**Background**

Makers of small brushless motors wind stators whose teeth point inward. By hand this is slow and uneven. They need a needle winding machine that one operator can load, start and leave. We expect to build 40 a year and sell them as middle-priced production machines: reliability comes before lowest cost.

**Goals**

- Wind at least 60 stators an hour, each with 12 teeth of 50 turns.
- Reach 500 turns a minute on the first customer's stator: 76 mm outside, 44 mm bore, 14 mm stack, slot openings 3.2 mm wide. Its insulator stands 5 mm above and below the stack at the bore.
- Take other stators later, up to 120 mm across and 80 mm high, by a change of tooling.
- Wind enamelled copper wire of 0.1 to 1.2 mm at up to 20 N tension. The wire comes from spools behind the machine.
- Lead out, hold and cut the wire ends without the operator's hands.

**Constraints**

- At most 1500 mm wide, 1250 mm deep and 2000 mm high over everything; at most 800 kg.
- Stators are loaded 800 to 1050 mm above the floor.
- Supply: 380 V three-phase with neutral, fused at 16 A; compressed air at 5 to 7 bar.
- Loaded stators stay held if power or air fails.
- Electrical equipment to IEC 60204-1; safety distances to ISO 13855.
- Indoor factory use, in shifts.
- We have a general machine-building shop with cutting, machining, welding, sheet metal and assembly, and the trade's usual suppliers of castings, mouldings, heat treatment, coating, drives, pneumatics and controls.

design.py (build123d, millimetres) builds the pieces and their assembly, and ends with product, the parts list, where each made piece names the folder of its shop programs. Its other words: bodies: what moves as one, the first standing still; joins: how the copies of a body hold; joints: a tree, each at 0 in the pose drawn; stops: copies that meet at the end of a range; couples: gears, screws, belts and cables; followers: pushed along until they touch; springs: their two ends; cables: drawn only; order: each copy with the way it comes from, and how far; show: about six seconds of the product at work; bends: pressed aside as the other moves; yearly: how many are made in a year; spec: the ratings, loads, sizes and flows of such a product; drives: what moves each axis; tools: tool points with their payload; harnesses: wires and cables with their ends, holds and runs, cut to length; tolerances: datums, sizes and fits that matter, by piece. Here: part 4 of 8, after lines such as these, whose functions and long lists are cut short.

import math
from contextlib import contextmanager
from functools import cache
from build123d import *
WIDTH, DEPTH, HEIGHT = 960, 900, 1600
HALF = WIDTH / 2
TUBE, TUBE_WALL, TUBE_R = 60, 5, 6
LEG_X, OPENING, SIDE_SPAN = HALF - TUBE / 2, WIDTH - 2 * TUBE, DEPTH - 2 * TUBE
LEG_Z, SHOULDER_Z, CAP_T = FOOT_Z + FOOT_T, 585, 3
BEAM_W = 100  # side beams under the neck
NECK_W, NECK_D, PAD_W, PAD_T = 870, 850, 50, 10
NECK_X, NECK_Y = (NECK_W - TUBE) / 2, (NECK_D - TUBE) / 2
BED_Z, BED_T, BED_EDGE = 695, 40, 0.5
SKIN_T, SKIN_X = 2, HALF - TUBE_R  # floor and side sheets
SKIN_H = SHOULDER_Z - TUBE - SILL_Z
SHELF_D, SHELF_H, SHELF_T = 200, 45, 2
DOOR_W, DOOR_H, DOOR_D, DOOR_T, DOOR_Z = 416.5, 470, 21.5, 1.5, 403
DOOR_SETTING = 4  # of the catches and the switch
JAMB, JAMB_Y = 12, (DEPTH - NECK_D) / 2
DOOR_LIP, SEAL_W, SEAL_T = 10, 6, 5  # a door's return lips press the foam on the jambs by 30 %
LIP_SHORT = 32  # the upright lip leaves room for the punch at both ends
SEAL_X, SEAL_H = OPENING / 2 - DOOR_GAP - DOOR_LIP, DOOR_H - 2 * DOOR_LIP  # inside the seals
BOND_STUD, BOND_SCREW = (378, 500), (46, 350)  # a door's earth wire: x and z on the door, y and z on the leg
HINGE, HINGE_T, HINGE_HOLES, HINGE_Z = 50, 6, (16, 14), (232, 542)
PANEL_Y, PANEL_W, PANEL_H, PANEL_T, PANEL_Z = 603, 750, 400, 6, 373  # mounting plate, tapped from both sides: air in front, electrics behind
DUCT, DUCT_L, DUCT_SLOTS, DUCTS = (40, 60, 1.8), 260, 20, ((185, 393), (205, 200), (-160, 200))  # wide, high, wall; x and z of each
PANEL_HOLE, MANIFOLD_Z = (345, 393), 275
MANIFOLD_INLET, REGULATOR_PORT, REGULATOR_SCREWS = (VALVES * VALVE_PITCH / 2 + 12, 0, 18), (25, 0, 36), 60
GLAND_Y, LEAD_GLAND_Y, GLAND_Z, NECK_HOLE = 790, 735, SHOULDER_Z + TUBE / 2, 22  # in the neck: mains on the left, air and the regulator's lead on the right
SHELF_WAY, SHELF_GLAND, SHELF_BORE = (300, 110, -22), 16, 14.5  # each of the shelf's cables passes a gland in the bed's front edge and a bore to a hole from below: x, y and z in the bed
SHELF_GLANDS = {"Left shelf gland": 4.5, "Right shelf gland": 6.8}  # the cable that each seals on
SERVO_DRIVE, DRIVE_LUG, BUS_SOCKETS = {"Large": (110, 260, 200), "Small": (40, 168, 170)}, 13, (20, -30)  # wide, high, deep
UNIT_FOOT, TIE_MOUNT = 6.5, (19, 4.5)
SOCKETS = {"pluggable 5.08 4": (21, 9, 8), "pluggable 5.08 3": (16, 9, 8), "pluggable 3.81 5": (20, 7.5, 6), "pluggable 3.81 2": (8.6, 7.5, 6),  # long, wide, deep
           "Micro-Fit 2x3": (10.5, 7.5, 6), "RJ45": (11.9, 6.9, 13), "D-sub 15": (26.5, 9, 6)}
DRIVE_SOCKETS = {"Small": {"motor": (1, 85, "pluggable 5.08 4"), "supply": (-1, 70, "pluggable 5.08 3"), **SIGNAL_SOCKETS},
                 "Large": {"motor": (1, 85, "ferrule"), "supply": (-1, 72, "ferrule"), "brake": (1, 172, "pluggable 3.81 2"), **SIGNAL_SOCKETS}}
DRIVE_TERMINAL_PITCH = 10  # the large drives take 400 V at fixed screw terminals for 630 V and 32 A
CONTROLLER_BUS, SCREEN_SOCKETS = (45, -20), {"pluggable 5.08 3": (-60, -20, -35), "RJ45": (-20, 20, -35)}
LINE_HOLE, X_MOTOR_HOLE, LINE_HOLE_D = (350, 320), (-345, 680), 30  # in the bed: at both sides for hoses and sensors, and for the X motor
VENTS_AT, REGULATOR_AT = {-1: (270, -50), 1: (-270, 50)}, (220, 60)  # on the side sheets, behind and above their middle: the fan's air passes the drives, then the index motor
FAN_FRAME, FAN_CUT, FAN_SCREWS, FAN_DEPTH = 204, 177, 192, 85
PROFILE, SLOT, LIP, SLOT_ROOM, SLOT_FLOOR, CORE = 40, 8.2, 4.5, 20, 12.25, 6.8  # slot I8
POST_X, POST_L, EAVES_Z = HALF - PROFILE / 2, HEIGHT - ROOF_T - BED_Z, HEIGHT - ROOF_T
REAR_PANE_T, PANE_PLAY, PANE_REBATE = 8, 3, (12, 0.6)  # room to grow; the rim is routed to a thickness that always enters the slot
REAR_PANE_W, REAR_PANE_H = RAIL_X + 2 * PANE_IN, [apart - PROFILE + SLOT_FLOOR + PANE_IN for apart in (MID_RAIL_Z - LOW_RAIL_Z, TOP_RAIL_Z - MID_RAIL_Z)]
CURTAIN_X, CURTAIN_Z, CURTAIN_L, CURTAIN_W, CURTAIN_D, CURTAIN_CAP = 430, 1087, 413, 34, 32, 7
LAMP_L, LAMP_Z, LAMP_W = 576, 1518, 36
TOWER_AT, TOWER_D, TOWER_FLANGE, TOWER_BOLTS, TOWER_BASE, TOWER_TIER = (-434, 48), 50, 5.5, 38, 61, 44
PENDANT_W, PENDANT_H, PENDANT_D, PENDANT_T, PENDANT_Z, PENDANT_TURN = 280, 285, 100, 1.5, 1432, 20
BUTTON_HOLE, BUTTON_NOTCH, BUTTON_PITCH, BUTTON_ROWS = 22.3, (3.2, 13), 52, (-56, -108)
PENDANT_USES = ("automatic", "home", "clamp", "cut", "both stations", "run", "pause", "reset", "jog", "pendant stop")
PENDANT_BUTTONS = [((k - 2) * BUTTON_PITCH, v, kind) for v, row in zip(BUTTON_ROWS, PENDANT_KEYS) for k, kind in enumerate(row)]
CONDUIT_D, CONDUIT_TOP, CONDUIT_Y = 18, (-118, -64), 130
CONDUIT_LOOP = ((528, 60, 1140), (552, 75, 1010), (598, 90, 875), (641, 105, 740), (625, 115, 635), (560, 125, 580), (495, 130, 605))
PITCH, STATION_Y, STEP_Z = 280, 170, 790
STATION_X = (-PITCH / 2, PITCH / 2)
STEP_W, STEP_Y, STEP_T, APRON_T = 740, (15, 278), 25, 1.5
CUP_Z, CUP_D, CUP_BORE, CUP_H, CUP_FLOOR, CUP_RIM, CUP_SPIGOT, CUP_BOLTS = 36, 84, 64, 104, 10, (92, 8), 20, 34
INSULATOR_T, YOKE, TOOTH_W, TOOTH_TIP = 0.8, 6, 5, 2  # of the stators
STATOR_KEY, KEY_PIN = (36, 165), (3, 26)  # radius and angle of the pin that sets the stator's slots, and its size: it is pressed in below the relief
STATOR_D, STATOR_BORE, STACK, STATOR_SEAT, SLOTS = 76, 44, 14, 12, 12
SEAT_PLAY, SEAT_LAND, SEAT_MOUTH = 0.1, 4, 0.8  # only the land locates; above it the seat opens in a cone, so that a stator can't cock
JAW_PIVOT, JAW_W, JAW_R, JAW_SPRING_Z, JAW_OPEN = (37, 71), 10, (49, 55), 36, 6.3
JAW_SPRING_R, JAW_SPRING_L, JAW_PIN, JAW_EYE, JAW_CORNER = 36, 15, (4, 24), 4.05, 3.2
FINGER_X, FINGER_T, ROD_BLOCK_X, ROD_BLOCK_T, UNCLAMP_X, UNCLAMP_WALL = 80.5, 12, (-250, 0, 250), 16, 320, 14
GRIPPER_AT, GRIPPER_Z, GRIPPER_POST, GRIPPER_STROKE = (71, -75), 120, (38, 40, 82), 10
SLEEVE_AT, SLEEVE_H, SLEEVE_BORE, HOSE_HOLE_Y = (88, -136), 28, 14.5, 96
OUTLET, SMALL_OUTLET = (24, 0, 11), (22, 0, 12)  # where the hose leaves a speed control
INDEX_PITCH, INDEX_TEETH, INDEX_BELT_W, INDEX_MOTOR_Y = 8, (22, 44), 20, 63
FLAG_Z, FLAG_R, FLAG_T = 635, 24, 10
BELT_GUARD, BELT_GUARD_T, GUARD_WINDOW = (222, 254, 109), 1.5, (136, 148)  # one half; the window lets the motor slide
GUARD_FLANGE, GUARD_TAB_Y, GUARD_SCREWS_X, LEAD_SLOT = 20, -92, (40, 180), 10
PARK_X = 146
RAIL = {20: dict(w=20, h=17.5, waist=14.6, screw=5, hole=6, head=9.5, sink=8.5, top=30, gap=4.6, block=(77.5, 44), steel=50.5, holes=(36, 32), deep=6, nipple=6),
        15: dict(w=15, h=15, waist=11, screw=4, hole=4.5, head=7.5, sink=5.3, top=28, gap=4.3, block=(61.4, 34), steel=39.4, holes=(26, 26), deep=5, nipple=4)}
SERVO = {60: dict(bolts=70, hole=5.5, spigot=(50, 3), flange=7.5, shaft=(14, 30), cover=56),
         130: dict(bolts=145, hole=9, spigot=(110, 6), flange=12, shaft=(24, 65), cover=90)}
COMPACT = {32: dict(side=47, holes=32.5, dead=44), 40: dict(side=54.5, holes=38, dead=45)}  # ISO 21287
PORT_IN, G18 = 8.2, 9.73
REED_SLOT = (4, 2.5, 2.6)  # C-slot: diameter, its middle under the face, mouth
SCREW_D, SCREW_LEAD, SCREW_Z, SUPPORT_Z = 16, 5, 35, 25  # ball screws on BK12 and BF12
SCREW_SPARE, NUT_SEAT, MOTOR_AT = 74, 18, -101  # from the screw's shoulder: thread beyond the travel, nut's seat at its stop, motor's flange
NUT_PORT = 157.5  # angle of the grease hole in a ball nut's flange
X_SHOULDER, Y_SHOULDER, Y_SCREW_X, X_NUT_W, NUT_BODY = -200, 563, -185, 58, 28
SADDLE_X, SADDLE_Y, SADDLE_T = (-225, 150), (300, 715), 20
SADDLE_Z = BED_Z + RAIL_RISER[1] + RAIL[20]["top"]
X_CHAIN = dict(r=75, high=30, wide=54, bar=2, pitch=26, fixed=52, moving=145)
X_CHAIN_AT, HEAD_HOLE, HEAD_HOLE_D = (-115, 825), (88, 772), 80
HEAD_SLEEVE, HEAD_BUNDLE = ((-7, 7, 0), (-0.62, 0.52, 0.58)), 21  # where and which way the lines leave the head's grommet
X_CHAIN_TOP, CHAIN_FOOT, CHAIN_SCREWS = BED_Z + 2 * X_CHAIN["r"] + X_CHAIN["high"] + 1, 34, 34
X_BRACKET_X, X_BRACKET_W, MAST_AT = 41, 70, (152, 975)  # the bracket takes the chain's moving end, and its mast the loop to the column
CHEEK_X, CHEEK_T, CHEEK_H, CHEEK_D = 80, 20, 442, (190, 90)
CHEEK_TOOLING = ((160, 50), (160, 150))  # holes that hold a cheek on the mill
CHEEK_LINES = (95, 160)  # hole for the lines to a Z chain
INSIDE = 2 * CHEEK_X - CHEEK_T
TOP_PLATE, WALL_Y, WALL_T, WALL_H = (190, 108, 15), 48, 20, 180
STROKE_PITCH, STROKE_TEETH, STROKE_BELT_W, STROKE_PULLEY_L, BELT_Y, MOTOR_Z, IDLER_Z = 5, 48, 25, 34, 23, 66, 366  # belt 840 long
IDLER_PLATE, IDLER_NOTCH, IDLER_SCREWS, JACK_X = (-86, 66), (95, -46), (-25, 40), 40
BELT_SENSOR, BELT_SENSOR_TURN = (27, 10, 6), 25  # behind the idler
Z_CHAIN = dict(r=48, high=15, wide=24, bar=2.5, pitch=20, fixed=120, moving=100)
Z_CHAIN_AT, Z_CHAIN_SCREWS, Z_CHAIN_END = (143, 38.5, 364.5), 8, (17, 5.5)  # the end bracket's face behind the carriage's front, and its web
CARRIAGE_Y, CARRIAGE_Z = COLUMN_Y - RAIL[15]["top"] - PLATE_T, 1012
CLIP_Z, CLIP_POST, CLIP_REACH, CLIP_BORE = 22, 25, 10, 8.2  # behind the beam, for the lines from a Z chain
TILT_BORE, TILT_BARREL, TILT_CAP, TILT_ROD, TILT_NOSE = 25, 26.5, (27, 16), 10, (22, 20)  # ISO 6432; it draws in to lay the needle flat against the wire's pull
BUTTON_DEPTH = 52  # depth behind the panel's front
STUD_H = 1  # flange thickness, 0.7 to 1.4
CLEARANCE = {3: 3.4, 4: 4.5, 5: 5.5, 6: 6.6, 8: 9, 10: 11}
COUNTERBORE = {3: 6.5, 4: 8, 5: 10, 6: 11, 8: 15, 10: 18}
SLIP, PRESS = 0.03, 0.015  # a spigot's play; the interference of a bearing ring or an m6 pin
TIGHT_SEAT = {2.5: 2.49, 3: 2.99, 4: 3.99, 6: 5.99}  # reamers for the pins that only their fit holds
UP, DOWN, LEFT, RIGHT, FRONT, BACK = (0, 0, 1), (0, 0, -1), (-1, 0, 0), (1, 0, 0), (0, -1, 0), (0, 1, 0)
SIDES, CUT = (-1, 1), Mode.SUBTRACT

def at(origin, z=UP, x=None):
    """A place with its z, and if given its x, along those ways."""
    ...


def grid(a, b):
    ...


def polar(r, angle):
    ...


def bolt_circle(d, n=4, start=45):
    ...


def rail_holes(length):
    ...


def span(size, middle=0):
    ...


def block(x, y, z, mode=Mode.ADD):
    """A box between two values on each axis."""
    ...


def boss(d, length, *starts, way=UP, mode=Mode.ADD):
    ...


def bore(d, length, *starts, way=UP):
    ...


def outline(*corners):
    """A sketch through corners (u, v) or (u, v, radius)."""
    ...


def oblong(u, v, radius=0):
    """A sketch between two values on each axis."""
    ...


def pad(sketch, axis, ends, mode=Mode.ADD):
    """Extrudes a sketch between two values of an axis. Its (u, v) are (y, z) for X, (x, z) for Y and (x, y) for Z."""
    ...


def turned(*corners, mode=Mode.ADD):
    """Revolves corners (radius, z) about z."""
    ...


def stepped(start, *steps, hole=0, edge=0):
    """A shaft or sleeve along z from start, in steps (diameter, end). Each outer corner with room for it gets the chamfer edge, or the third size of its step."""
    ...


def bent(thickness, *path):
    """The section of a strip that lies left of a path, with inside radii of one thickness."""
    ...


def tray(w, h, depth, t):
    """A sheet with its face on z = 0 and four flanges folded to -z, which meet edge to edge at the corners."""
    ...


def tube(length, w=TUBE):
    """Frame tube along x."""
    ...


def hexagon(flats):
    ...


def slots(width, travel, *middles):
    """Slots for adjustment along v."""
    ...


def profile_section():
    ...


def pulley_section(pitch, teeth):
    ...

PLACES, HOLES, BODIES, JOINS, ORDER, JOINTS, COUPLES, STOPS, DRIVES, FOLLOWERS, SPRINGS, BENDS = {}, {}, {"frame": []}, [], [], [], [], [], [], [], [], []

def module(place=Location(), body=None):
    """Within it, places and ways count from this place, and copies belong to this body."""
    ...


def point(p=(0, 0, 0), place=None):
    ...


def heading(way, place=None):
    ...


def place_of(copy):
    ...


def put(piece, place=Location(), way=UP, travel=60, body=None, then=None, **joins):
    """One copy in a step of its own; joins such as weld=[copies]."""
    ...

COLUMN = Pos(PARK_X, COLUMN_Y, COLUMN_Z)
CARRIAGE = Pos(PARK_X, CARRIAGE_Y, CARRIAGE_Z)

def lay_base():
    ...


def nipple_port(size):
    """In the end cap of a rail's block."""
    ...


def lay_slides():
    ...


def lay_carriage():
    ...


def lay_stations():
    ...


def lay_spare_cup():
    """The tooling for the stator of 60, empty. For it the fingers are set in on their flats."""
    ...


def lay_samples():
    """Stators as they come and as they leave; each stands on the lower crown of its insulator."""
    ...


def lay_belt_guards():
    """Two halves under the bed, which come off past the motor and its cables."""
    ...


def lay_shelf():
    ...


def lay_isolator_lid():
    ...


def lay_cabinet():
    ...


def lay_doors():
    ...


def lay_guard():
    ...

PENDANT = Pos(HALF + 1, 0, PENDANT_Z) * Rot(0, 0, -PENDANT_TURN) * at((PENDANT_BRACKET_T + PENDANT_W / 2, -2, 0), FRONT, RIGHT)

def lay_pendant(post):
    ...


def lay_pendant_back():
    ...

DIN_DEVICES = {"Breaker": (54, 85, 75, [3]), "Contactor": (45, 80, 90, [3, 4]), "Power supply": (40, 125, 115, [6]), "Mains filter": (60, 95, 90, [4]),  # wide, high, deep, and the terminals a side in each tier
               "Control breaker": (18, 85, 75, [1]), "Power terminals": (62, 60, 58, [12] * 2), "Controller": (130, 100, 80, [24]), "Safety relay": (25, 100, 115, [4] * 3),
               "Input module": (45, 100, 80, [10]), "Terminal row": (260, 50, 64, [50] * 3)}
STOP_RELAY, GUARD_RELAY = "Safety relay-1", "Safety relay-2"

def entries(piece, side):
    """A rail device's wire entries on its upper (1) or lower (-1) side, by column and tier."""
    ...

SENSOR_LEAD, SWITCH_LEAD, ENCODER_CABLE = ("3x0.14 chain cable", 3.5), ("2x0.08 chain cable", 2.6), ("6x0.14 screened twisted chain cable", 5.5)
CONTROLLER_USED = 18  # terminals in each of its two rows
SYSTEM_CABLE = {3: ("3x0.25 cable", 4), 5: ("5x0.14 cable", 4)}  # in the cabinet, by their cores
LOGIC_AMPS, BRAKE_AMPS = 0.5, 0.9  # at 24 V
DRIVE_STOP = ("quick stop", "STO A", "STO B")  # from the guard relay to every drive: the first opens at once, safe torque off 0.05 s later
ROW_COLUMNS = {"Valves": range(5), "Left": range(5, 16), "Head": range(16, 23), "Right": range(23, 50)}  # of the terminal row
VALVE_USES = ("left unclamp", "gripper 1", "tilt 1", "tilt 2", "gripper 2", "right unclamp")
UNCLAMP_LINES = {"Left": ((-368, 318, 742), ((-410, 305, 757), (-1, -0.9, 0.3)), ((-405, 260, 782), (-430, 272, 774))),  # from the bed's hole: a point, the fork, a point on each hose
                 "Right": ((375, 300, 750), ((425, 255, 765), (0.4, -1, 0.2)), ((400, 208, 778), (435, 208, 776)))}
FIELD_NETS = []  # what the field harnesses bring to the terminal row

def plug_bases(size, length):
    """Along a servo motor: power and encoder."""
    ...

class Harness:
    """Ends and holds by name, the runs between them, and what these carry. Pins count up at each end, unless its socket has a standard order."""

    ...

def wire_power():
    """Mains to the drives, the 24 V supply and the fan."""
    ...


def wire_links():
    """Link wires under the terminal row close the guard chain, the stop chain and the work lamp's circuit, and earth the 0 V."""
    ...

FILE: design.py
def wire_control():
    """From the terminal row through the mounting plate, in multi-core cables to the controller, the input module and both safety relays, and on to the drives."""
    h, (x, z), rear, thin, thick = Harness("Control"), PANEL_HOLE, PANEL_Y + PANEL_T, "0.5 mm2 blue", "1 mm2 blue"
    h.terminals("links", "Terminal row-1", -1)
    front = [h.tie(f"front {k}", "Mounting plate-1", (u, PANEL_Y, z), FRONT, RIGHT, 19) for k, u in enumerate((130, 270))]
    h.run("links", (-10, PANEL_Y - 20, z + 2), *front, (x - 25, PANEL_Y - 25, z), h.fork("bush", (x, rear + 4, z), BACK))
    upper = [h.terminals(*unit) for unit in (("24 V", "Power supply-1", -1), ("guard in", GUARD_RELAY, 1), ("stop in", STOP_RELAY, 1), ("module top", "Input module-1", 1),
                                             ("K2", "Contactor-2", -1, None, 1), ("K1", "Contactor-1", -1, None, 1), ("inputs", "Controller-1", 1, range(CONTROLLER_USED)))]
    lower = [h.terminals(name, copy, -1) for name, copy in (("guard out", GUARD_RELAY), ("stop out", STOP_RELAY), ("module low", "Input module-1"))]
    lower += [h.terminals("outputs", "Controller-1", -1, range(CONTROLLER_USED)), h.socket("drives", "Small servo drive-2", "control in")]
    h.run("bush", h.duct(1, "bush", upper, 26, -2)[0], length=38)
    h.run("bush", (x + 12, rear + 32, z - 30), h.tie("side", "Mounting plate-1", (363, rear, 265), BACK, UP, 12, GUARD_RELAY), h.duct(2, "bush", lower, 26, 0, cover="ties")[0])
    to_relays = {"stop in": ["stop A1", "stop B1", "stop A6", "stop B6", "guard A3", "guard B3", "reset", "air on"], "guard in": ["solenoid return"]}
    outputs = [net for net in FIELD_NETS if net.startswith(("valve", "tower"))]
    inputs = [net for net in FIELD_NETS if net not in (*outputs, *sum(to_relays.values(), []), "+24V", "0V", "PE", "work lamp") and not net.startswith(("stop", "guard"))]
    h.wires("24 V", "links", thick, 2, "+24V", "0V")
    h.wires("24 V", "inputs", thick, 1, "+24V", "0V")
    for end, nets in (("inputs", inputs[:15]), ("module top", ["+24V", "0V", *inputs[15:23]]), ("module low", inputs[23:]), ("outputs", outputs), *[(end, ["+24V", "0V", *nets]) for end, nets in to_relays.items()]):
        for cores in (nets[k:k + 5] for k in range(0, len(nets), 5)):
            h.cable("links", end, *SYSTEM_CABLE[len(cores)], 0.1, *cores)
    h.cable("outputs", "module low", "2x0.14 twisted cable", 3, 0.01, "RS-485 A", "RS-485 B")
    h.wires("guard in", "inputs", thin, 0.01, "guards shut")
    for n in (1, 2):
        h.cable("stop out", f"K{n}", *SYSTEM_CABLE[3], 0.2, f"coil {n}", f"mirror {n}", "0V")
    h.wires("K1", "K2", thin, 0.02, "mirror")
    h.wires("stop out", "guard out", thin, 0.05, "guard A4", "guard B4")
    h.wires("guard out", "outputs", thin, 0.3, "solenoid supply")
    h.wires("24 V", "drives", thick, BRAKE_AMPS + 4 * LOGIC_AMPS, "+24V", "0V")
    h.cable("guard out", "drives", *SYSTEM_CABLE[3], 0.1, *DRIVE_STOP)
    units = ["Controller-1", "Small servo drive-2", "Small servo drive-1", "Large servo drive-2", "Large servo drive-1"]
    for n, pair in enumerate(zip(units, units[1:]), 1):
        h = Harness(f"Drive bus {n}")
        for name, copy, y in zip(("out", "in"), pair, BUS_SOCKETS[::-1]):
            h.end(name, copy, (CONTROLLER_BUS[0], 0, DIN_DEVICES["Controller"][2]) if copy == units[0] else (0, y, SERVO_DRIVE[copy.split()[0]][2]), UP, "RJ45", RIGHT)
        a, b = (spot for spot, _ in h.nodes.values())
        h.run("out", ((a.X + b.X) / 2, max(a.Y, b.Y) + 38, (a.Z + b.Z) / 2), "in")
        h.cable("out", "in", "Cat6", 5.5, 0)
    for n, pair in enumerate(zip(units[1:], units[2:]), 1):
        h = Harness(f"Drive stop {n}")
        a, b = (h.nodes[h.socket(name, drive, f"control {name}")][0] for name, drive in zip(("out", "in"), pair))
        h.run("out", ((a.X + b.X) / 2, (a.Y + b.Y) / 2, min(a.Z, b.Z) - 26), "in", cover="sleeve")
        h.wires("out", "in", thick, BRAKE_AMPS + (4 - n) * LOGIC_AMPS, "+24V", "0V")
        h.wires("out", "in", thin, 0.1, *DRIVE_STOP)


def wire_index_and_x():
    under = BED_Z - BED_T
    h = Harness("Index motor")
    h.servo("index", "Index motor-1", "Large servo drive-2")
    h.fork("motor", (-30, 465, 530), (-0.4, 0.4, 1))
    h.tie("bed", "Bed-1", (-150, 610, under), DOWN, BACK, 12, then=(0, 100, -120))
    h.run("motor", "bed")
    for end, hold in (("index motor", "motor"), ("index encoder", "motor"), ("index drive", "bed"), ("index feedback", "bed")):
        h.run(end, hold)
    h = Harness("X motor")
    h.servo("X", "Slide motor-1", "Small servo drive-1", RIGHT)
    h.fork("motor", (-365, 590, 762), (0.2, 1, 0))
    h.tie("bed", "Bed-1", (-160, 760, under), DOWN, RIGHT, 10, then=(0, 0, -120))
    h.run("motor", (-352, 660, 740), (*X_MOTOR_HOLE, BED_Z), (*X_MOTOR_HOLE, under), (-320, 700, 606), (-272, 732, 628), h.tie("hole", "Bed-1", (-225, 752, under), DOWN, (*polar(1, 20), 0), 10, then=(0, 0, -120)), "bed")
    for end, hold in (("X motor", "motor"), ("X encoder", "motor"), ("X drive", "bed"), ("X feedback", "bed")):
        h.run(end, hold)

def wire_head():
    """Through the bed and the X chain to the saddle, in a loop to the column, and through the Z chains to the carriage."""
    h, (x, y), bundle = Harness("Head"), X_CHAIN_AT, HEAD_BUNDLE
    h.terminals("row", "Terminal row-1", 1, ROW_COLUMNS["Head"])
    h.servo("Y", "Slide motor-2", "Small servo drive-2", RIGHT)
    h.servo("stroke", "Stroke motor-1", "Large servo drive-1")
    h.cable(h.socket("brake", "Large servo drive-1", "brake"), "stroke motor", "2x0.5 chain cable", 4.5, BRAKE_AMPS, "brake+", "brake-")
    h.fork("below", (HEAD_HOLE[0] + 10, HEAD_HOLE[1] - 10, 640), UP)
    h.run("below", (84, 763, 596), h.fork("drives", (45, 765, 582), RIGHT), "Y drive")
    h.run("drives", "Y feedback")
    h.run("drives", h.tie("rear", "Bed-1", (-90, 790, BED_Z - BED_T), DOWN, RIGHT, 13, then=(0, 0, -120)), h.fork("stroke", (-205, 785, 610), (1, 0.1, 0.5)), "stroke drive")
    h.run("stroke", "stroke feedback")
    h.run("stroke", "brake")
    h.run("below", (78, 732, 602), (18, 668, 632), h.tie("forward", "Bed-1", (0, 610, BED_Z - BED_T), DOWN, BACK, 14, then=(0, 100, -120)), cover="ties")
    h.run("forward", (-10, 570, 600), "row")
    h.run("forward", (20, 540, 620), (55, 450, 490), (50, 372, 370), (28, 375, 300), h.bridge(8, (-0.3, 1, 0)), h.fork("valves", (0, 480, MANIFOLD_Z), BACK), cover="ties")
    h.clamp("chain in", "Bed-1", (x + X_CHAIN["fixed"] + CHAIN_FOOT + 11, y, BED_Z), UP, RIGHT, bundle)
    h.clamp("chain out", "X chain bracket-1", (x + X_CHAIN["moving"] + 28, y, X_CHAIN_TOP), DOWN, RIGHT, bundle)
    h.run("below", h.fork("grommet", Vector(*HEAD_HOLE, BED_Z) + HEAD_SLEEVE[0], HEAD_SLEEVE[1], by="Head grommet-1"), "chain in")
    h.run("chain in", (x - X_CHAIN["r"], y, (BED_Z + X_CHAIN_TOP) / 2), "chain out", length=round(X_CHAIN["fixed"] + X_CHAIN["moving"] + math.pi * X_CHAIN["r"]) + CHAIN_FOOT + 39, chain=True)
    h.run("chain out", (115, y - 3, 845), (138, 805, 800), (108, 775, 772), h.fork("saddle", (58, 752, 795), (1, 0.4, -0.8)), "Y motor")
    h.run("saddle", "Y encoder")
    h.run("chain out", (130, y - 3, 845), (162, 780, 795), h.tie("Y sensor", "Saddle-1", (150, 703, SADDLE_Z + SADDLE_T), UP, BACK, 4), h.home_sensor("Y home", 4))
    h.clamp("mast", "X chain bracket-1", (MAST_AT[0], y + X_CHAIN["wide"] / 2, MAST_AT[1]), FRONT, UP, 18)
    h.clamp("column", "Left cheek-1", (PARK_X - INSIDE / 2, 532, 1085), RIGHT, UP, 18)
    h.run("chain out", "mast")
    h.run("mast", (146, 820, 1110), (118, 690, 1215), (92, 555, 1170), "column", cover="braid")
    h.run("column", (93, 535, 1030), (142, 545, 995), h.clamp("plugs", "Right cheek-1", (PARK_X + INSIDE / 2, 545, 1050), LEFT, UP, 13), (174, 590, 1105), "stroke motor")
    h.run("plugs", (178, 620, 1125), "stroke encoder")
    with module(COLUMN):
        h.end("belt", "Belt sensor-1", (BELT_SENSOR[0] - BELT_SENSOR[1] / 2, 0, BELT_SENSOR[2] / 2), RIGHT)
        h.tie("idler", "Idler plate-1", (45, WALL_Y + WALL_T, IDLER_Z + 15), BACK, UP, 4)
        h.run("belt", (45, 40, 416), (56, 38, 431), (57, 50, CHEEK_H - 5), (56, 68, CHEEK_H - 5), (52, 81, 422), "idler", (20, 85, 300), (-10, 98, 250), (-38, 105, 238), "column")
    h.cable("belt", "row", *SENSOR_LEAD, 0.02, "+24V", "0V", "belt runs")
    for n, s in enumerate(SIDES, 1):
        bend, r = Vector(point((s * Z_CHAIN_AT[0], *Z_CHAIN_AT[1:]), COLUMN)), Z_CHAIN["r"]
        drops = Z_CHAIN["fixed"] + 11, bend.Z - CARRIAGE_Z - CLIP_Z
        fixed = h.clip(f"Z chain {n} in", f"Chain angle-{n}", bend + (0, r + Z_CHAIN["high"] / 2, -drops[0]), FRONT, (s, 0, 0))
        moving = h.fork(f"Z chain {n} out", bend + (0, -r, -drops[1]), UP, by=f"Cable clip-{n}")
        h.run(fixed, bend + (0, 0, r), moving, length=round(sum(drops) + math.pi * r), chain=True)
        with module(COLUMN):
            side = (s * (CHEEK_X + 20), *CHEEK_LINES)
            if s < 0:
                side = h.fork("cheek", side, RIGHT)
                h.run(side, (-120, 108, 200), (-112, 108, 290), (-110, 60, IDLER_Z - 50), h.home_sensor("Z home", 5))
            h.run("column", (-55, 100, 215), (s * 45, CHEEK_LINES[0], CHEEK_LINES[1] + 8), side, (s * 135, 90, 180), fixed, cover="ties")
        with module(CARRIAGE):
            fork = h.fork(f"cylinder {n}", *(((-114, 7, 34), UP) if s < 0 else ((108, -6, -62), (1, 0.6, 0))))
            h.run(moving, (s * Z_CHAIN_AT[0], 25, 0), *([(-128, 19, -20), (-114, 9, 2)] if s < 0 else [(138, 20, -45)]), fork, cover="ties")
            for k in range(2):
                h.run(fork, *[(s * 92, -12, -s * 74), (s * 55, -12, -s * 78), (s * 10, -22, -s * 68)] * k, h.cylinder_line(f"tilt {n}", k, f"Small speed control-{2 * n - 1 + k}", SMALL_OUTLET, 4, "valves"))
                h.run(fork, (s * 100, -4, -s * 62), (s * 65, -5, -s * 68), h.switch(f"tilt {n} end {k + 1}", f"Band switch-{2 * n - 1 + k}", (-TILT_BARREL / 2 - 3.5, 3.5, 7), BACK))


def wire_side(n, *more):
    """One half of the bed: gripper, spindle sensor, unclamp cylinder, curtain, door switch and the shelf's buttons, with more cores for its other switches. The curtain and the guard doors lie in series on two channels."""
    s, (x, y), under = SIDES[n - 1], LINE_HOLE, BED_Z - BED_T
    side = "Left" if s < 0 else "Right"
    h, m = Harness(side + " side"), lambda u, v, w: (s * u, v, w)
    h.terminals("row", "Terminal row-1", 1, ROW_COLUMNS[side])
    neck = [h.tie(f"neck {k}", f"{side} neck tube-1", m(NECK_X - TUBE / 2, v, GLAND_Z), (-s, 0, 0), BACK, 16 + 2 * s, "Bed-1", (0, 0, -120)) for k, v in enumerate((215, 400, 480))]
    h.run(*neck, m(320, 545, 605), m(150, 575, 580), "row", cover="ties")
    h.run(neck[1], m(345, 440, 580), m(295, 415, 430), m(200, 390, 300), h.bridge(s * 100, (-s, 0.5, 0)), h.fork("valves", m(48, 475, MANIFOLD_Z), BACK), cover="ties")
    with module(Pos(STATION_X[n - 1] + SLEEVE_AT[0], STATION_Y + SLEEVE_AT[1], STEP_Z)):
        h.run(h.fork("sleeve", (0, 0, SLEEVE_H + 4), UP), h.fork("leads", (15, 0, GRIPPER_Z), UP))
        for k in range(2):
            h.run("sleeve", h.cylinder_line(f"gripper {n}", k, f"Speed control-{3 + 2 * n + k}", OUTLET, 6, "valves"))
            h.run("leads", (8, -1 - 2 * k, 143), (4 * k - 10, 2 - 5 * k, 152 - 2 * k), h.switch(f"gripper {n} end {k + 1}", f"Reed switch-{3 + 2 * n + k}", (0, 0, -12), DOWN))
        drop = HOSE_HOLE_Y - STATION_Y - SLEEVE_AT[1]
        down = [point(spot) for spot in ((0, 0, 0), (0, 0, -STEP_T), (0, drop / 2, -62), (0, drop, BED_Z - STEP_Z), (0, drop, under - STEP_Z))]
    cross = [h.tie(f"cross {k}", "Neck cross tube-1", m(u, JAMB_Y + TUBE, 602), BACK, RIGHT, 12, "Bed-1", (0, 0, -120)) for k, u in enumerate((130, 290)[n - 1:])]
    h.run("sleeve", *down, Vector(down[-1]) + m(22, 0, -42), *cross, m(345, 125, 608), neck[0], cover="ties")
    h.run(neck[0], m(340, 175, 625), h.home_sensor(f"index {n} home", n))
    h.run(h.fork("hole", m(x, y, BED_Z + 15), UP), m(x, y, under), neck[1])
    lead, fork, hoses = UNCLAMP_LINES[side]
    h.run("hole", lead, h.fork("unclamp", *fork))
    for k in range(2):
        h.run("unclamp", hoses[k], h.cylinder_line(f"{side.lower()} unclamp", k, f"Speed control-{2 + s + k}", OUTLET, 6, "valves"))
        h.run("unclamp", m(432, 240, 812), h.switch(f"{side.lower()} unclamp end {k + 1}", f"Reed switch-{2 + s + k}", (0, 0, -12), DOWN))
    bed = [h.tie(f"bed {k}", "Bed-1", m(430, v, BED_Z), UP, BACK, 5) for k, v in enumerate((110, 235))]
    h.end("curtain", f"Curtain cap-{n + 1}", (0, -CURTAIN_D / 2, -s * CURTAIN_CAP / 2), (0, 0, -s))
    h.run("curtain", m(425, -15, 810), m(418, 45, 725), *bed, m(410, 295, 720), m(x + 25, y, 738), "hole")
    h.cable("curtain", "row", "4x0.25 cable", 5, 0.2, "+24V", "0V", *["guard A1", "guard B1"] * (s > 0))
    h.run("hole", m(x + 25, y + 30, 755), h.end("door", f"Door switch-{n}", (-s * 24, -5, 45), (-s, 0, 0)))
    h.cable("door", "row", "4x0.25 cable", 4.5, 0.05, *[f"guard {channel}{n + k}" for channel in "AB" for k in range(2)])
    u, v, w = Vector(SHELF_WAY) + (0, 0, BED_Z)
    h.tie("shelf", "Shelf-1", m(u, -70, BED_Z - SHELF_T), DOWN, BACK, 7, then=(0, 0, -50))
    h.fork("shelf gland", m(u, -17, w), BACK, by=f"{side} shelf gland-1")
    h.run(neck[0], m(u + 22, v + 42, 626), m(u, v + 6, under), m(u, v - 22, w), m(u, v / 2, w), "shelf gland", h.end("shelf cores", None, m(u, -35, w), FRONT, "strip"), "shelf")
    for k, use in enumerate(("start", "halt")):
        h.run("shelf", h.end(use, f"Button contacts-{2 * n - 1 + k}", (-s * 15, 0, -35), (-s, 0, 0), "ferrule", BACK, pitch=28))
    h.stripped("shelf cores", 0.25, SHELF_GLANDS[f"{side} shelf gland"], 0.7, [(net, use) for use in ("start", "halt") for net in ("+24V", f"{use} {n}")] + list(more))
    return h, neck, bed


def wire_left():
    h, _, bed = wire_side(1)
    across = [h.tie(f"across {k}", "Bed-1", (x, 408, BED_Z), UP, RIGHT, 4) for k, x in enumerate((-250, 10))]
    h.run("hole", (-325, 345, 735), (-290, 400, 708), *across, h.home_sensor("X home", 3))
    post = [h.tie(f"post {k}", "Front left post-1", (10 - POST_X, PROFILE, z), BACK, UP, 8, "Corner bracket-1", (-80, 0, 0)) for k, z in enumerate((850, 1130, 1410))]
    h.run(bed[0], (-428, 65, 735), *post, (-430, 60, 1480), (-320, 75, LAMP_Z), h.end("lamp", "Lamp housing-1", (20 - LAMP_L / 2, LAMP_W / 2, 0), BACK))
    h.run(post[-1], (*TOWER_AT, 1540), (*TOWER_AT, HEIGHT), h.end("tower", "Tower green tier-1", (0, 0, 0), DOWN, "ferrule", RIGHT, pitch=3.5))
    h.cable("lamp", "row", "2x0.5 cable", 4.5, 0.7, "work lamp", "0V")
    h.cable("tower", "row", "4x0.25 cable", 4.5, 0.1, "tower red", "0V", "tower amber", "tower green")


def stop_nets(k):
    """In and out of both channels, at the k-th device of the stop chain."""
    return [f"stop {channel}{k + j}" for channel in "AB" for j in range(2)]


def wire_right():
    h, neck, _ = wire_side(2, ("+24V", "lamp switch"), ("work lamp", "lamp switch"), *[(net, "shelf stop") for net in stop_nets(1)])
    h.run("shelf", (315, -90, 678), (310, -62, 668), (328, -42, 672), h.end("shelf stop", "Stop contacts-1", (-15, 0, -20), LEFT, "ferrule", BACK, pitch=9))
    h.run("shelf", (295, -95, 686), h.tie("under shelf", "Shelf-1", (180, -70, BED_Z - SHELF_T), DOWN, RIGHT, 4, then=(0, 0, -50)), (70, -30, 657), h.end("lamp switch", "Lamp switch-1", (0, 0, -22), DOWN, "solder", BACK, pitch=5))
    for k in (1, 2):
        with module(place_of(f"Conduit gland-{k}")):
            h.fork(f"conduit {k}", (0, 0, 16), UP, by=f"Conduit gland-{k}")
    h.run(neck[0], (345, 160, GLAND_Z), (NECK_X - TUBE / 2, CONDUIT_Y, GLAND_Z), "conduit 2")
    h.run("conduit 1", *CONDUIT_LOOP, "conduit 2", cover="conduit 14")
    with module(PENDANT):
        between, count = sum(BUTTON_ROWS) / 2, {"Button": 4, "Selector": 0, "Stop": 1}
        columns = [h.fork(f"column {k}", ((k - 2) * BUTTON_PITCH + 26, between, -78), RIGHT) for k in range(4)]
        h.run("conduit 1", h.end("pendant", None, point((CONDUIT_TOP[0], 18 - PENDANT_H / 2, CONDUIT_TOP[1])), heading(BACK), "strip"), *columns)
        for (u, v, kind), use in zip(PENDANT_BUTTONS, PENDANT_USES):
            unit = kind.capitalize() if kind in ("selector", "stop") else "Button"
            count[unit] += 1
            h.end(use, f"{unit} contacts-{count[unit]}", (10, 0, -BUTTON_DEPTH) if unit == "Button" else (0, 0, -45), DOWN, "ferrule", BACK, pitch=9 if unit == "Stop" else 28)
            h.run(columns[max(round(u / BUTTON_PITCH) + 1, 0)], use)
        h.run("pendant", (-110, -70, -85), h.fork("screen", (-95, -20, -80), BACK))
        h.run("screen", h.end("screen supply", "Screen housing-1", SCREEN_SOCKETS["pluggable 5.08 3"], DOWN, "pluggable 5.08 3", RIGHT, fitted_in_place=True))
        h.run("screen", (-70, 50, -88), h.end("screen bus", "Screen housing-1", SCREEN_SOCKETS["RJ45"], DOWN, "RJ45", RIGHT, fitted_in_place=True))
        h.run("screen", h.end("box", "Earth stud-1", (0, 0, STUD_H), RIGHT, "ring M5", UP))
    keys = [use for (*_, kind), use in sorted(zip(PENDANT_BUTTONS, PENDANT_USES)) if kind != "stop"]
    h.pins.update({use: 1 for use in keys[1:]})  # +24 V is looped from key to key on pin 1, in twin ferrules
    h.words["wires"] += [["+24V", f"{a}.1", f"{b}.1", "0.25 mm2 blue", 0.1] for a, b in zip(keys, keys[1:])]
    h.stripped("pendant", 0.14, 5.6, 0.1, [("+24V", keys[0]), *zip(keys, keys)])
    h.cable("row", "screen supply", "3x0.25 cable", 4, 0.3, "+24V", "0V", "PE")
    h.wires("row", "box", "1 mm2 black", 0, "PE")
    h.cable("row", "pendant stop", "4x0.25 cable", 4.5, 0.05, *stop_nets(2))
    h.tie("neck 3", "Right neck tube-1", (NECK_X - TUBE / 2, 630, GLAND_Z), LEFT, BACK, 6, "Bed-1", (0, 0, -120))
    h.tie("beam", "Side beam-2", (HALF - BEAM_W, 705, SHOULDER_Z - TUBE / 2), LEFT, UP, 6, "Bed-1", (0, 0, -120))
    h.run(neck[2], "neck 3", "beam", (335, 740, 440), (230, 765, 335), h.end("controller", "Controller-1", (CONTROLLER_BUS[1], 0, DIN_DEVICES["Controller"][2]), UP, "RJ45", RIGHT))
    h.cable("controller", "screen bus", "Cat6", 5.5, 0)
    doors = [h.end(f"cabinet door {k}", f"Cabinet switch-{k}", (0, 75, 8), BACK) for k in (1, 2, 3)]
    h.tie("behind", "Neck cross tube-2", (190, DEPTH - JAMB_Y - TUBE, 602), FRONT, RIGHT, 7, "Bed-1", (0, 0, -120))
    h.run(doors[0], (125, 100, 570), (215, 98, 582), "cross 0")
    h.run("row", (80, 588, 590), (140, 625, 632), h.tie("over", "Bed-1", (215, 680, BED_Z - BED_T), DOWN, (0.8, 0.6, 0), 10, then=(0, 0, -60)), cover="ties")
    h.run(doors[1], (115, 798, 584), "behind", (250, 790, 612), (268, 738, 635), "over")
    h.run(doors[2], (-55, 800, 584), (60, 808, 604), "behind")
    h.fork("lead gland", (NECK_W / 2 + 20, LEAD_GLAND_Y, GLAND_Z), RIGHT, by="Lead gland-1")
    h.run("over", (300, LEAD_GLAND_Y - 12, 630), (385, LEAD_GLAND_Y, GLAND_Z), "lead gland", (495, LEAD_GLAND_Y, 570), (482, LEAD_GLAND_Y + 22, 470),
          h.end("regulator", "Filter regulator-1", (21, 14, 15), RIGHT, "M8 4", UP, fitted_in_place=True))
    h.cable("regulator", "row", "4x0.25 cable", 4.5, 0.1, "+24V", "0V", "pressure", "air on")
    for k, door in enumerate(doors, 3):
        h.cable(door, "row", "4x0.25 cable", 4.5, 0.05, *stop_nets(k))


def wire_door(door, s, stud, leg):
    """An earth wire from the leg to a cabinet door, in a loop along the hinge."""
    h = Harness(f"{door.capitalize()} earth")
    h.earth("leg", leg, (s * OPENING / 2, *BOND_SCREW), (-s, 0, 0), UP, after="Bed-1", travel=40)
    h.end("door", stud, (0, 0, STUD_H), RIGHT, "ring M5", UP)
    h.run("leg", *[(s * x, y, BOND_SCREW[1] + z) for x, y, z in ((392, 45, 45), (340, 30, 75), (358, 14, 112))], "door", length=210)
    h.wires("leg", "door", "2.5 mm2 flex black", 0, "PE")


def wire_air():
    h, x, y = Harness("Air inlet"), SKIN_X + REGULATOR_PORT[2], DEPTH / 2 + REGULATOR_AT[0]
    h.run(h.end("supply", None, (x, y - 90, 320), UP, "open"), h.end("inlet", "Filter regulator-1", (-REGULATOR_PORT[0], *REGULATOR_PORT[1:]), LEFT, "fitting"))
    h.hose("supply", "inlet", 8)
    h = Harness("Air feed")
    h.fork("gland", (NECK_W / 2 + 20, GLAND_Y, GLAND_Z), RIGHT, by="Hose gland-1")
    h.tie("beam", "Side beam-2", (400, 640, SHOULDER_Z - TUBE), DOWN, BACK, 8, "Bed-1", (-60, 0, 0))
    h.tie("plate", "Mounting plate-1", (240, PANEL_Y, MANIFOLD_Z), FRONT, RIGHT, 8)
    h.run(h.end("outlet", "Filter regulator-1", REGULATOR_PORT, RIGHT, "fitting"), (x, GLAND_Y - 15, 470), (x, GLAND_Y, 570), "gland", (365, GLAND_Y, GLAND_Z), (335, 775, 560), (385, 715, 500), "beam",
          (395, 560, 450), (345, 580, 305), "plate", h.end("manifold", "Valve manifold-1", MANIFOLD_INLET, RIGHT, "fitting"))
    h.hose("outlet", "manifold", 8)
    h = Harness("Valves")
    h.terminals("row", "Terminal row-1", 1, ROW_COLUMNS["Valves"])
    h.run("row", (-150, 585, 535), h.tie("plate", "Mounting plate-1", (-185, PANEL_Y, 420), FRONT, UP, 8), (-170, 588, 305),
          h.end("manifold", "Valve manifold-1", (6 - MANIFOLD_INLET[0], 0, MANIFOLD_INLET[2] + 2), LEFT, "D-sub 15", BACK))
    h.cable("row", "manifold", "14x0.25 cable", 7.5, 0.3, "solenoid return", *[f"valve {use} {port}" for use in VALVE_USES for port in "AB"])


def lay_duct_lids():
    for n in range(1, len(DUCTS) + 1):
        with module(place_of(f"Wiring duct-{n}")):
            put("Duct lid", snap=[f"Wiring duct-{n}"])


lay_base()
lay_stations()
lay_slides()
lay_carriage()
lay_cabinet()
wire_power()
lay_isolator_lid()
wire_index_and_x()
wire_head()
lay_shelf()
lay_pendant(lay_guard())
wire_left()
wire_right()
wire_air()
wire_links()
wire_control()
lay_duct_lids()
lay_belt_guards()
lay_pendant_back()
lay_doors()
lay_spare_cup()
lay_samples()

# ======== Features that several pieces share

def leg():
    top = SHOULDER_Z - CAP_T - LEG_Z
    pad(oblong(span(TUBE), span(TUBE), TUBE_R), "Z", (0, top))
    pad(oblong(*[span(TUBE - 2 * TUBE_WALL)] * 2, TUBE_R - TUBE_WALL), "Z", (0, top), CUT)


def mitred_tube(length):
    tube(length)
    for s in SIDES:
        pad(outline((s * length / 2, -TUBE / 2), (s * length / 2, TUBE / 2), (s * (length / 2 - TUBE), TUBE / 2)), "Z", span(TUBE), CUT)


def side_sheet(side):
    block(span(SKIN_T), span(SIDE_SPAN), span(SKIN_H))
    block(span(SKIN_T), *[span(FAN_CUT, middle) for middle in VENTS_AT[side]], CUT)


def door_leaf(hinge_side):
    """A tray with return lips at the top, the bottom and the hinges."""
    tray(DOOR_W, DOOR_H, DOOR_D - 2.5 * DOOR_T, DOOR_T)
    block((-hinge_side * DOOR_W / 2, hinge_side * (DOOR_T - DOOR_W / 2)), span(SEAL_H - 1), (-DOOR_D, -DOOR_D / 2))  # the latch's cam bears here
    for axis, s, edge, length in (("Y", hinge_side, DOOR_W / 2, DOOR_H - 2 * LIP_SHORT), *[("X", s, DOOR_H / 2, DOOR_W - 5 * DOOR_T) for s in SIDES]):
        path = (s * (edge - DOOR_LIP), -DOOR_D), (s * edge, -DOOR_D), (s * edge, -DOOR_D / 2)
        pad(bent(DOOR_T, *path[::s]), axis, span(length))


def belt_guard(side):
    """Half of a tray round the index belts; the bed is z = 0, and the motor's axis is z."""
    (long, wide, high), t = BELT_GUARD, BELT_GUARD_T
    rim, along = -2.5 * t, (side * 0.5, side * (long - 2 * t))
    pad(bent(t, (-wide / 2, rim), (-wide / 2, -high), (wide / 2, -high), (wide / 2, -t), (wide / 2 + GUARD_FLANGE, -t)), "X", along)
    end_wall = (side * (long - 3 * t), -high), (side * long, -high), (side * long, rim)
    pad(bent(t, *end_wall[::side]), "Y", span(wide - 4 * t))
    tab = (side * long, -high / 2), (side * long, -t), (side * (long + GUARD_FLANGE), -t)
    pad(bent(t, *tab[::side]), "Y", span(2 * GUARD_FLANGE, GUARD_TAB_Y))
    pad(oblong(*map(span, GUARD_WINDOW), 6), "Z", (-high, t - high), CUT)
    pad(slots(LEAD_SLOT, 2 * (BED_Z - BED_T - FLAG_Z) + LEAD_SLOT, (-INDEX_MOTOR_Y, 0)), "X", (side * long, side * (long - t)), CUT)  # for the home sensor's lead


def setting_slots(piece, thickness):
    """The screw holes of a unit that is set to its door."""
    for hole in HOLES[piece]:
        pad(slots(hole["d"], DOOR_SETTING, hole["at"][:2]), "Z", (0, thickness), CUT)


def hinge_leaf(side, knuckles):
    pad(oblong((side * (HINGE_T + 0.2), side * HINGE / 2), span(HINGE), 1), "Y", (0, HINGE_T))
    for low, high in knuckles:
        boss(2 * HINGE_T - 0.2, high - low, (0, 0, low))
        block((0, side * (HINGE_T + 2)), (0, HINGE_T - 0.5), (low, high))
    holes = [(side * HINGE_HOLES[0], 0, s * HINGE_HOLES[1]) for s in SIDES]
    bore(CLEARANCE[5], HINGE_T, *holes, way=BACK)
    bore(COUNTERBORE[5], 3, *holes, way=BACK)


def guard_profile(length):
    pad(profile_section(), "Z", span(length))


def rear_pane(high):
    rim, deep = PANE_REBATE
    block(span(REAR_PANE_W), (-REAR_PANE_T / 2, REAR_PANE_T / 2 - deep), (0, high))
    block(span(REAR_PANE_W - 2 * rim), span(REAR_PANE_T), (rim + PANE_PLAY / 2, high - rim))


def rear_pane_tape(high):
    """As fitted: pressed to half its thickness."""
    block(span(REAR_PANE_W + PANE_PLAY), span(SEAL_W), (0, high + PANE_PLAY / 2))
    block(span(REAR_PANE_W), span(SEAL_W), (0, high), CUT)


def tower_tier(rounding):
    turned((0, 0), (TOWER_D / 2, 0, 1), (TOWER_D / 2, TOWER_TIER, rounding), (0, TOWER_TIER))


def button_holes(thickness, spots):
    for x, y in spots:
        bore(BUTTON_HOLE, thickness, (x, y, 0), way=DOWN)  # 22 hole
        block(span(BUTTON_NOTCH[0], x), (y, y + BUTTON_NOTCH[1]), (-thickness, 0), CUT)


def socket_recess(plug, mouth, out, row):
    with Locations(at(mouth, out, row)):
        Box(*SOCKETS[plug], align=(Align.CENTER, Align.CENTER, Align.MAX), mode=CUT)


def servo_drive(size):
    wide, high, deep = SERVO_DRIVE[size]
    block(span(wide), span(high), (0, UNIT_FOOT))
    pad(outline((-wide / 2, 0), (wide / 2, 0), (wide / 2, deep, 4), (-wide / 2, deep, 4)), "Y", span(high - 2 * DRIVE_LUG))
    with Locations((0, 0, 28)), GridLocations(9, 0, wide // 9 - 1, 1):
        Box(6, high - 2 * DRIVE_LUG, 44, mode=CUT)  # air ways between the fins
    block(span(0.7 * wide), span(14, high / 2 - 26), (deep - 1, deep), CUT)  # display
    for y in BUS_SOCKETS:
        socket_recess("RJ45", (0, y, deep), UP, RIGHT)
    for side, depth, plug in DRIVE_SOCKETS[size].values():
        mouth = Vector(0, side * (high / 2 - DRIVE_LUG), depth)
        if plug == "ferrule":
            bore(6, 8, *[mouth + (0, 0, (k - 1.5) * DRIVE_TERMINAL_PITCH) for k in range(4)], way=(0, -side, 0))
        else:
            socket_recess(plug, mouth, (0, side, 0), UP)


def din_device(piece):
    wide, high, deep, tiers = DIN_DEVICES[piece]
    block(span(wide), span(high), (3, deep - 15))
    block(span(wide), span(high / 2), (3, deep))
    block(span(wide), span(35), (6.5, 7.5), CUT)
    block(span(wide), span(31), (3, 6.5), CUT)
    size = min(0.8 * wide / max(tiers), 7)
    for s in SIDES:
        with Locations(*entries(piece, s).values()):
            Box(size, 4, size, mode=CUT)
        bore(size, 4, *[(x, s * (high / 2 - 7), deep - 15) for (_, tier), (x, *_) in entries(piece, s).items() if not tier], way=DOWN)  # terminal screws


def terminal_blocks(piece):
    wide, high, deep, (poles, *_) = DIN_DEVICES[piece]
    din_device(piece)
    with Locations((0, 0, deep)), GridLocations(wide / poles, 0, poles - 1, 1):
        Box(0.6, high, 6, mode=CUT)


def snap_bush(hole, sheet):
    """Its flange lies on z = 0, and four barbed fingers catch behind the sheet."""
    r, tip = hole / 2 - 0.15, -sheet - 3
    turned((r - 0.8, tip), (r - 0.2, tip), (r + 0.55, -sheet - 0.1), (r, -sheet - 0.1), (r, 0), (r + 1, 0), (r + 1, 3), (r - 0.8, 3))
    with Locations((0, 0, tip)), PolarLocations(r, 4):
        Box(4, 0.3 * hole, 1.8 - tip, align=(Align.CENTER, Align.CENTER, Align.MIN), mode=CUT)


def gland(grip):
    stepped(-9, (20, 0), (19, 12), (22, 28, 3))
    pad(hexagon(24), "Z", (0, 5))
    pad(hexagon(24), "Z", (12, 21))
    bore(14, 21, (0, 0, -9))
    bore(grip, 28)


def louvre(deep):
    pad(oblong(span(FAN_FRAME), span(FAN_FRAME), 5), "Z", (0, 5))
    block(span(FAN_CUT - 1), span(FAN_CUT - 1), (-deep, 0))
    bore(FAN_CUT - 8, deep, way=DOWN)
    with GridLocations(0, 12, 1, 13):
        Box(FAN_CUT - 16, 6, 10, align=(Align.CENTER, Align.CENTER, Align.MIN), mode=CUT)


def stator_slot(outside, inside, liner=0):
    """The slot that lies toward +u and opens to the bore, less a liner on its walls."""
    root, tip = outside / 2 - YOKE - liner, inside / 2 + TOOTH_TIP + liner
    wide = [r * math.tan(math.pi / SLOTS) - TOOTH_W / 2 - liner for r in (tip, root)]
    half = [(inside / 2 - 1, 1.6), (tip, 1.6), (tip, wide[0]), (root, wide[1])]
    return outline(*[(u, -v) for u, v in half], *half[::-1])


def stator_stack(outside, inside):
    """Twelve teeth point inward."""
    slot = stator_slot(outside, inside)
    with BuildSketch() as sketch:
        Circle(outside / 2)
        Circle(inside / 2, mode=CUT)
        with PolarLocations(0, SLOTS):
            add(slot, mode=CUT)
        with PolarLocations(outside / 2, 1, STATOR_KEY[1]):
            SlotCenterToCenter(4, 3.1, mode=CUT)  # notch for the cup's pin
    pad(sketch.sketch, "Z", (0, STACK))


def on_teeth(radii, wide, ends, count=SLOTS, mode=Mode.ADD):
    """A block on each tooth, or on so many of them."""
    with Locations((0, 0, sum(ends) / 2)), PolarLocations(sum(radii) / 2, count, 180 / SLOTS):
        Box(radii[1] - radii[0], wide, ends[1] - ends[0], mode=mode)


def stator_seat(d, floor, rim):
    radius = (d + SEAT_PLAY) / 2
    turned((0, floor), (radius, floor), (radius, floor + SEAT_LAND), (radius + SEAT_MOUTH, rim), (0, rim), mode=CUT)


def jaw_seats(inset=0):
    """In a cup: slots, pin holes and spring seats for two jaws."""
    pivot = JAW_PIVOT[0] - inset
    pad(oblong(span(JAW_W + 0.2), span(20, JAW_PIVOT[1]), 3.5), "X", span(CUP_D), CUT)
    for s in SIDES:
        for k in SIDES:
            pad(oblong((s * (pivot - 4), s * CUP_D), span(8, JAW_PIVOT[1]), 3.5), "Y", (k * JAW_PIN[1] / 2, k * CUP_D), CUT)  # flats at the ends of the pin
        bore(TIGHT_SEAT[JAW_PIN[0]], CUP_D, (s * pivot, -CUP_D / 2, JAW_PIVOT[1]), way=BACK)
        bore(6.5, 10, (s * (JAW_SPRING_R - inset), 0, JAW_SPRING_Z), way=(s, 0, 0))


def cylinder_wall(height):
    half = [(38, -height), (38, 20 - height), (24, 20 - height, 2.8), (24, 24, 3)]
    pad(outline(*half, *[(-c[0], *c[1:]) for c in half[::-1]]), "Z", (0, UNCLAMP_WALL))
    bore(14, UNCLAMP_WALL)


def compact_body(size, stroke):
    side, holes, length = COMPACT[size]["side"], grid(*[COMPACT[size]["holes"]] * 2), COMPACT[size]["dead"] + stroke
    pad(oblong(span(side), span(side), 6), "Z", (-length, 0))
    bore(size, length - 30, (0, 0, -15), way=DOWN)
    bore(12.06, 15, way=DOWN)
    bore(size - 4, 1.5, (0, 0, -length))  # end cover
    bore(6, length, *[(u, v, 0) for u, v in holes], way=DOWN)
    bore(G18, 6, *[(side / 2, 0, -z) for z in (PORT_IN, length - PORT_IN)], way=LEFT)
    bore(REED_SLOT[0], length, *[(u, v, 0) for u, v in grid(14, side - 2 * REED_SLOT[1])], way=DOWN)
    for u, v in grid(14, side):
        block(span(REED_SLOT[2], u), span(2 * REED_SLOT[1], v), (-length, 0), CUT)


def compact_rod(size, stroke):
    stepped(15 - COMPACT[size]["dead"] - stroke, (size - 0.1, -15 - stroke), (12, 7))
    bore(8, 14, (0, 0, 7), way=DOWN)


def rail_section(size, play=0):
    r = RAIL[size]
    wide, waist, high = r["w"] / 2 + play, r["waist"] / 2 + play, r["h"]
    half = [(wide, 0), (wide, 0.3 * high), (waist, 0.45 * high), (waist, 0.6 * high), (wide, 0.75 * high), (wide, high + play)]
    return outline(*half, *[(-u, v) for u, v in half[::-1]])


def rail(size, length):
    r = RAIL[size]
    pad(rail_section(size), "X", span(length))
    holes = [(x, 0, r["h"]) for x in rail_holes(length)]
    bore(r["hole"], r["h"], *holes, way=DOWN)
    bore(r["head"], r["sink"], *holes, way=DOWN)


def rail_block(size):
    r = RAIL[size]
    long, wide = r["block"]
    block(span(r["steel"]), span(wide), (r["gap"], r["top"]))
    block(span(long), span(wide - 1), (r["gap"], r["top"] - 1))  # end caps with wipers
    pad(rail_section(size, 0.04), "X", span(long), CUT)
    bore(r["screw"], r["deep"], *[(u, v, r["top"]) for u, v in grid(*r["holes"])], way=DOWN)
    bore(r["nipple"], 7.5, nipple_port(size), way=LEFT)

def ball_screw(travel):
    stepped(-59, (10, -44), (12, 0), (SCREW_D, travel + SCREW_SPARE), (10, travel + SCREW_SPARE + 11))


def ball_nut():
    stepped(-10, (48, 0), (NUT_BODY, 40), hole=SCREW_D)  # ball nut 16
    block(span(48), span(40), (-10, 40), Mode.INTERSECT)
    bore(5.5, 10, *[(*polar(19, a), 0) for a in (0, 45, 135, 180, 225, 315)], way=DOWN)
    for d, depth in ((6, 7.5), (3, 17)):
        bore(d, depth, (*polar(24, NUT_PORT), -5), way=(*polar(-1, NUT_PORT), 0))  # grease way


def screw_support(ends, rows):
    block(span(60), (-SUPPORT_Z, 10), ends)
    block(span(35), (-SUPPORT_Z, 18), ends)
    bore(6.6, 35, *[(s * 23, -SUPPORT_Z, z) for s in SIDES for z in rows], way=BACK)


def servo_housing(size, length):
    m = SERVO[size]
    holes, rear = bolt_circle(m["bolts"]), 0.3 * m["cover"] - length
    pad(oblong(span(size), span(size), 0.06 * size), "Z", (rear, 0))
    for x, y in holes:
        block((x - math.copysign(m["hole"], x), 2 * x), (y - math.copysign(m["hole"], y), 2 * y), (rear, -m["flange"]), CUT)  # room for the screws
    boss(m["cover"], length, way=DOWN)  # encoder cover
    boss(*m["spigot"])
    for z in plug_bases(size, length):
        block(span(0.3 * size), span(0.3 * size, size / 2), span(0.2 * m["cover"], z))  # plug bases
    bore(m["hole"], m["flange"], *[(x, y, 0) for x, y in holes], way=DOWN)
    bore(m["shaft"][0] + 0.2, m["spigot"][1] + 0.8 * length, (0, 0, m["spigot"][1]), way=DOWN)


def servo_shaft(size, length):
    stepped(-0.75 * length, SERVO[size]["shaft"])
    if size == 130:
        block(span(8), (8, 15), (18, 57))  # key


def pulley_track(pitch, teeth, wide):
    pad(pulley_section(pitch, teeth), "Z", span(wide))


def pin(d, length):
    """ISO 2338, m6."""
    stepped(0, (d + PRESS, length), edge=d / 10)


def nipple_head(place, size=1):
    """The cone head of DIN 71412."""
    head = [(0, 0), (3, 0), (2.45, 1.4), (2.45, 2.8), (3.25, 3.8), (3.25, 4.9), (1.6, 7.5), (0, 7.5)]
    revolve(place * (Plane.XZ * outline(*[(size * r, size * z) for r, z in head])), Axis.Z.located(place))


def gear_section(teeth):
    """Involute teeth of module 1 and 20 degrees, with one tooth toward +v."""
    radius, angle = teeth / 2, math.radians(20)

    def flank(r):
        roll = math.acos(min(1, radius * math.cos(angle) / r))
        return math.degrees((math.pi / 2 - 0.04) / teeth + math.tan(angle) - angle - math.tan(roll) + roll)

    radii = (radius - 1.25, radius, radius + 1)
    flanks = [[polar(r, 90 + k * 360 / teeth + s * flank(r)) for r in radii[::-s]] for k in range(teeth) for s in SIDES]
    with BuildSketch() as sketch:
        with BuildLine():
            for this, following in zip(flanks, flanks[1:] + flanks[:1]):
                ThreePointArc(*this)
                Line(this[-1], following[0])
        make_face()
    return sketch.sketch


def cheek():
    pad(outline((0, 0), (CHEEK_D[0], 0), (CHEEK_D[0], 150), (CHEEK_D[1], 330, 20), (CHEEK_D[1], CHEEK_H), (0, CHEEK_H)), "X", span(CHEEK_T))  # front edge: rail bed 15
    pad(slots(CLEARANCE[8], 8, *[(WALL_Y + WALL_T / 2, IDLER_Z + z) for z in IDLER_SCREWS]), "X", span(CHEEK_T), CUT)  # take-up of the belt
    bore(CLEARANCE[8], CHEEK_T, *[(-CHEEK_T / 2, y, z) for y, z in CHEEK_TOOLING], way=RIGHT)
    bore(LINE_HOLE_D, CHEEK_T, (-CHEEK_T / 2, *CHEEK_LINES), way=RIGHT)


def drag_chain(chain, lower, upper):
    """The bend lies round the origin, and both runs go toward +x; the lower one ends in an open bracket."""
    r, high, wide, pitch = (chain[size] for size in ("r", "high", "wide", "pitch"))
    for wall, across, mode in ((0, wide, Mode.ADD), (chain["bar"], wide - 9, CUT)):
        outer, inner = r + high / 2 - wall, r - high / 2 + wall
        pad(outline((lower, -outer), (-outer, -outer, outer - 0.5), (-outer, outer, outer - 0.5), (upper, outer),
                    (upper, inner), (-inner, inner, inner - 0.5), (-inner, -inner, inner - 0.5), (lower, -inner)), "Y", span(across), mode)
    links = round(math.pi * r / pitch)
    gaps = [Pos(x, 0, z) for z, run in ((-r, lower), (r, upper)) for x in range(pitch, run - pitch, pitch)]
    with Locations(*gaps, *[Rot(0, -180 * k / links, 0) * Pos(0, 0, r) for k in range(links + 1)]):
        Box(0.4 * pitch, wide - 9, high + 4, mode=CUT)
    block((lower - pitch, lower), span(wide - 9), (-r, 0), CUT)
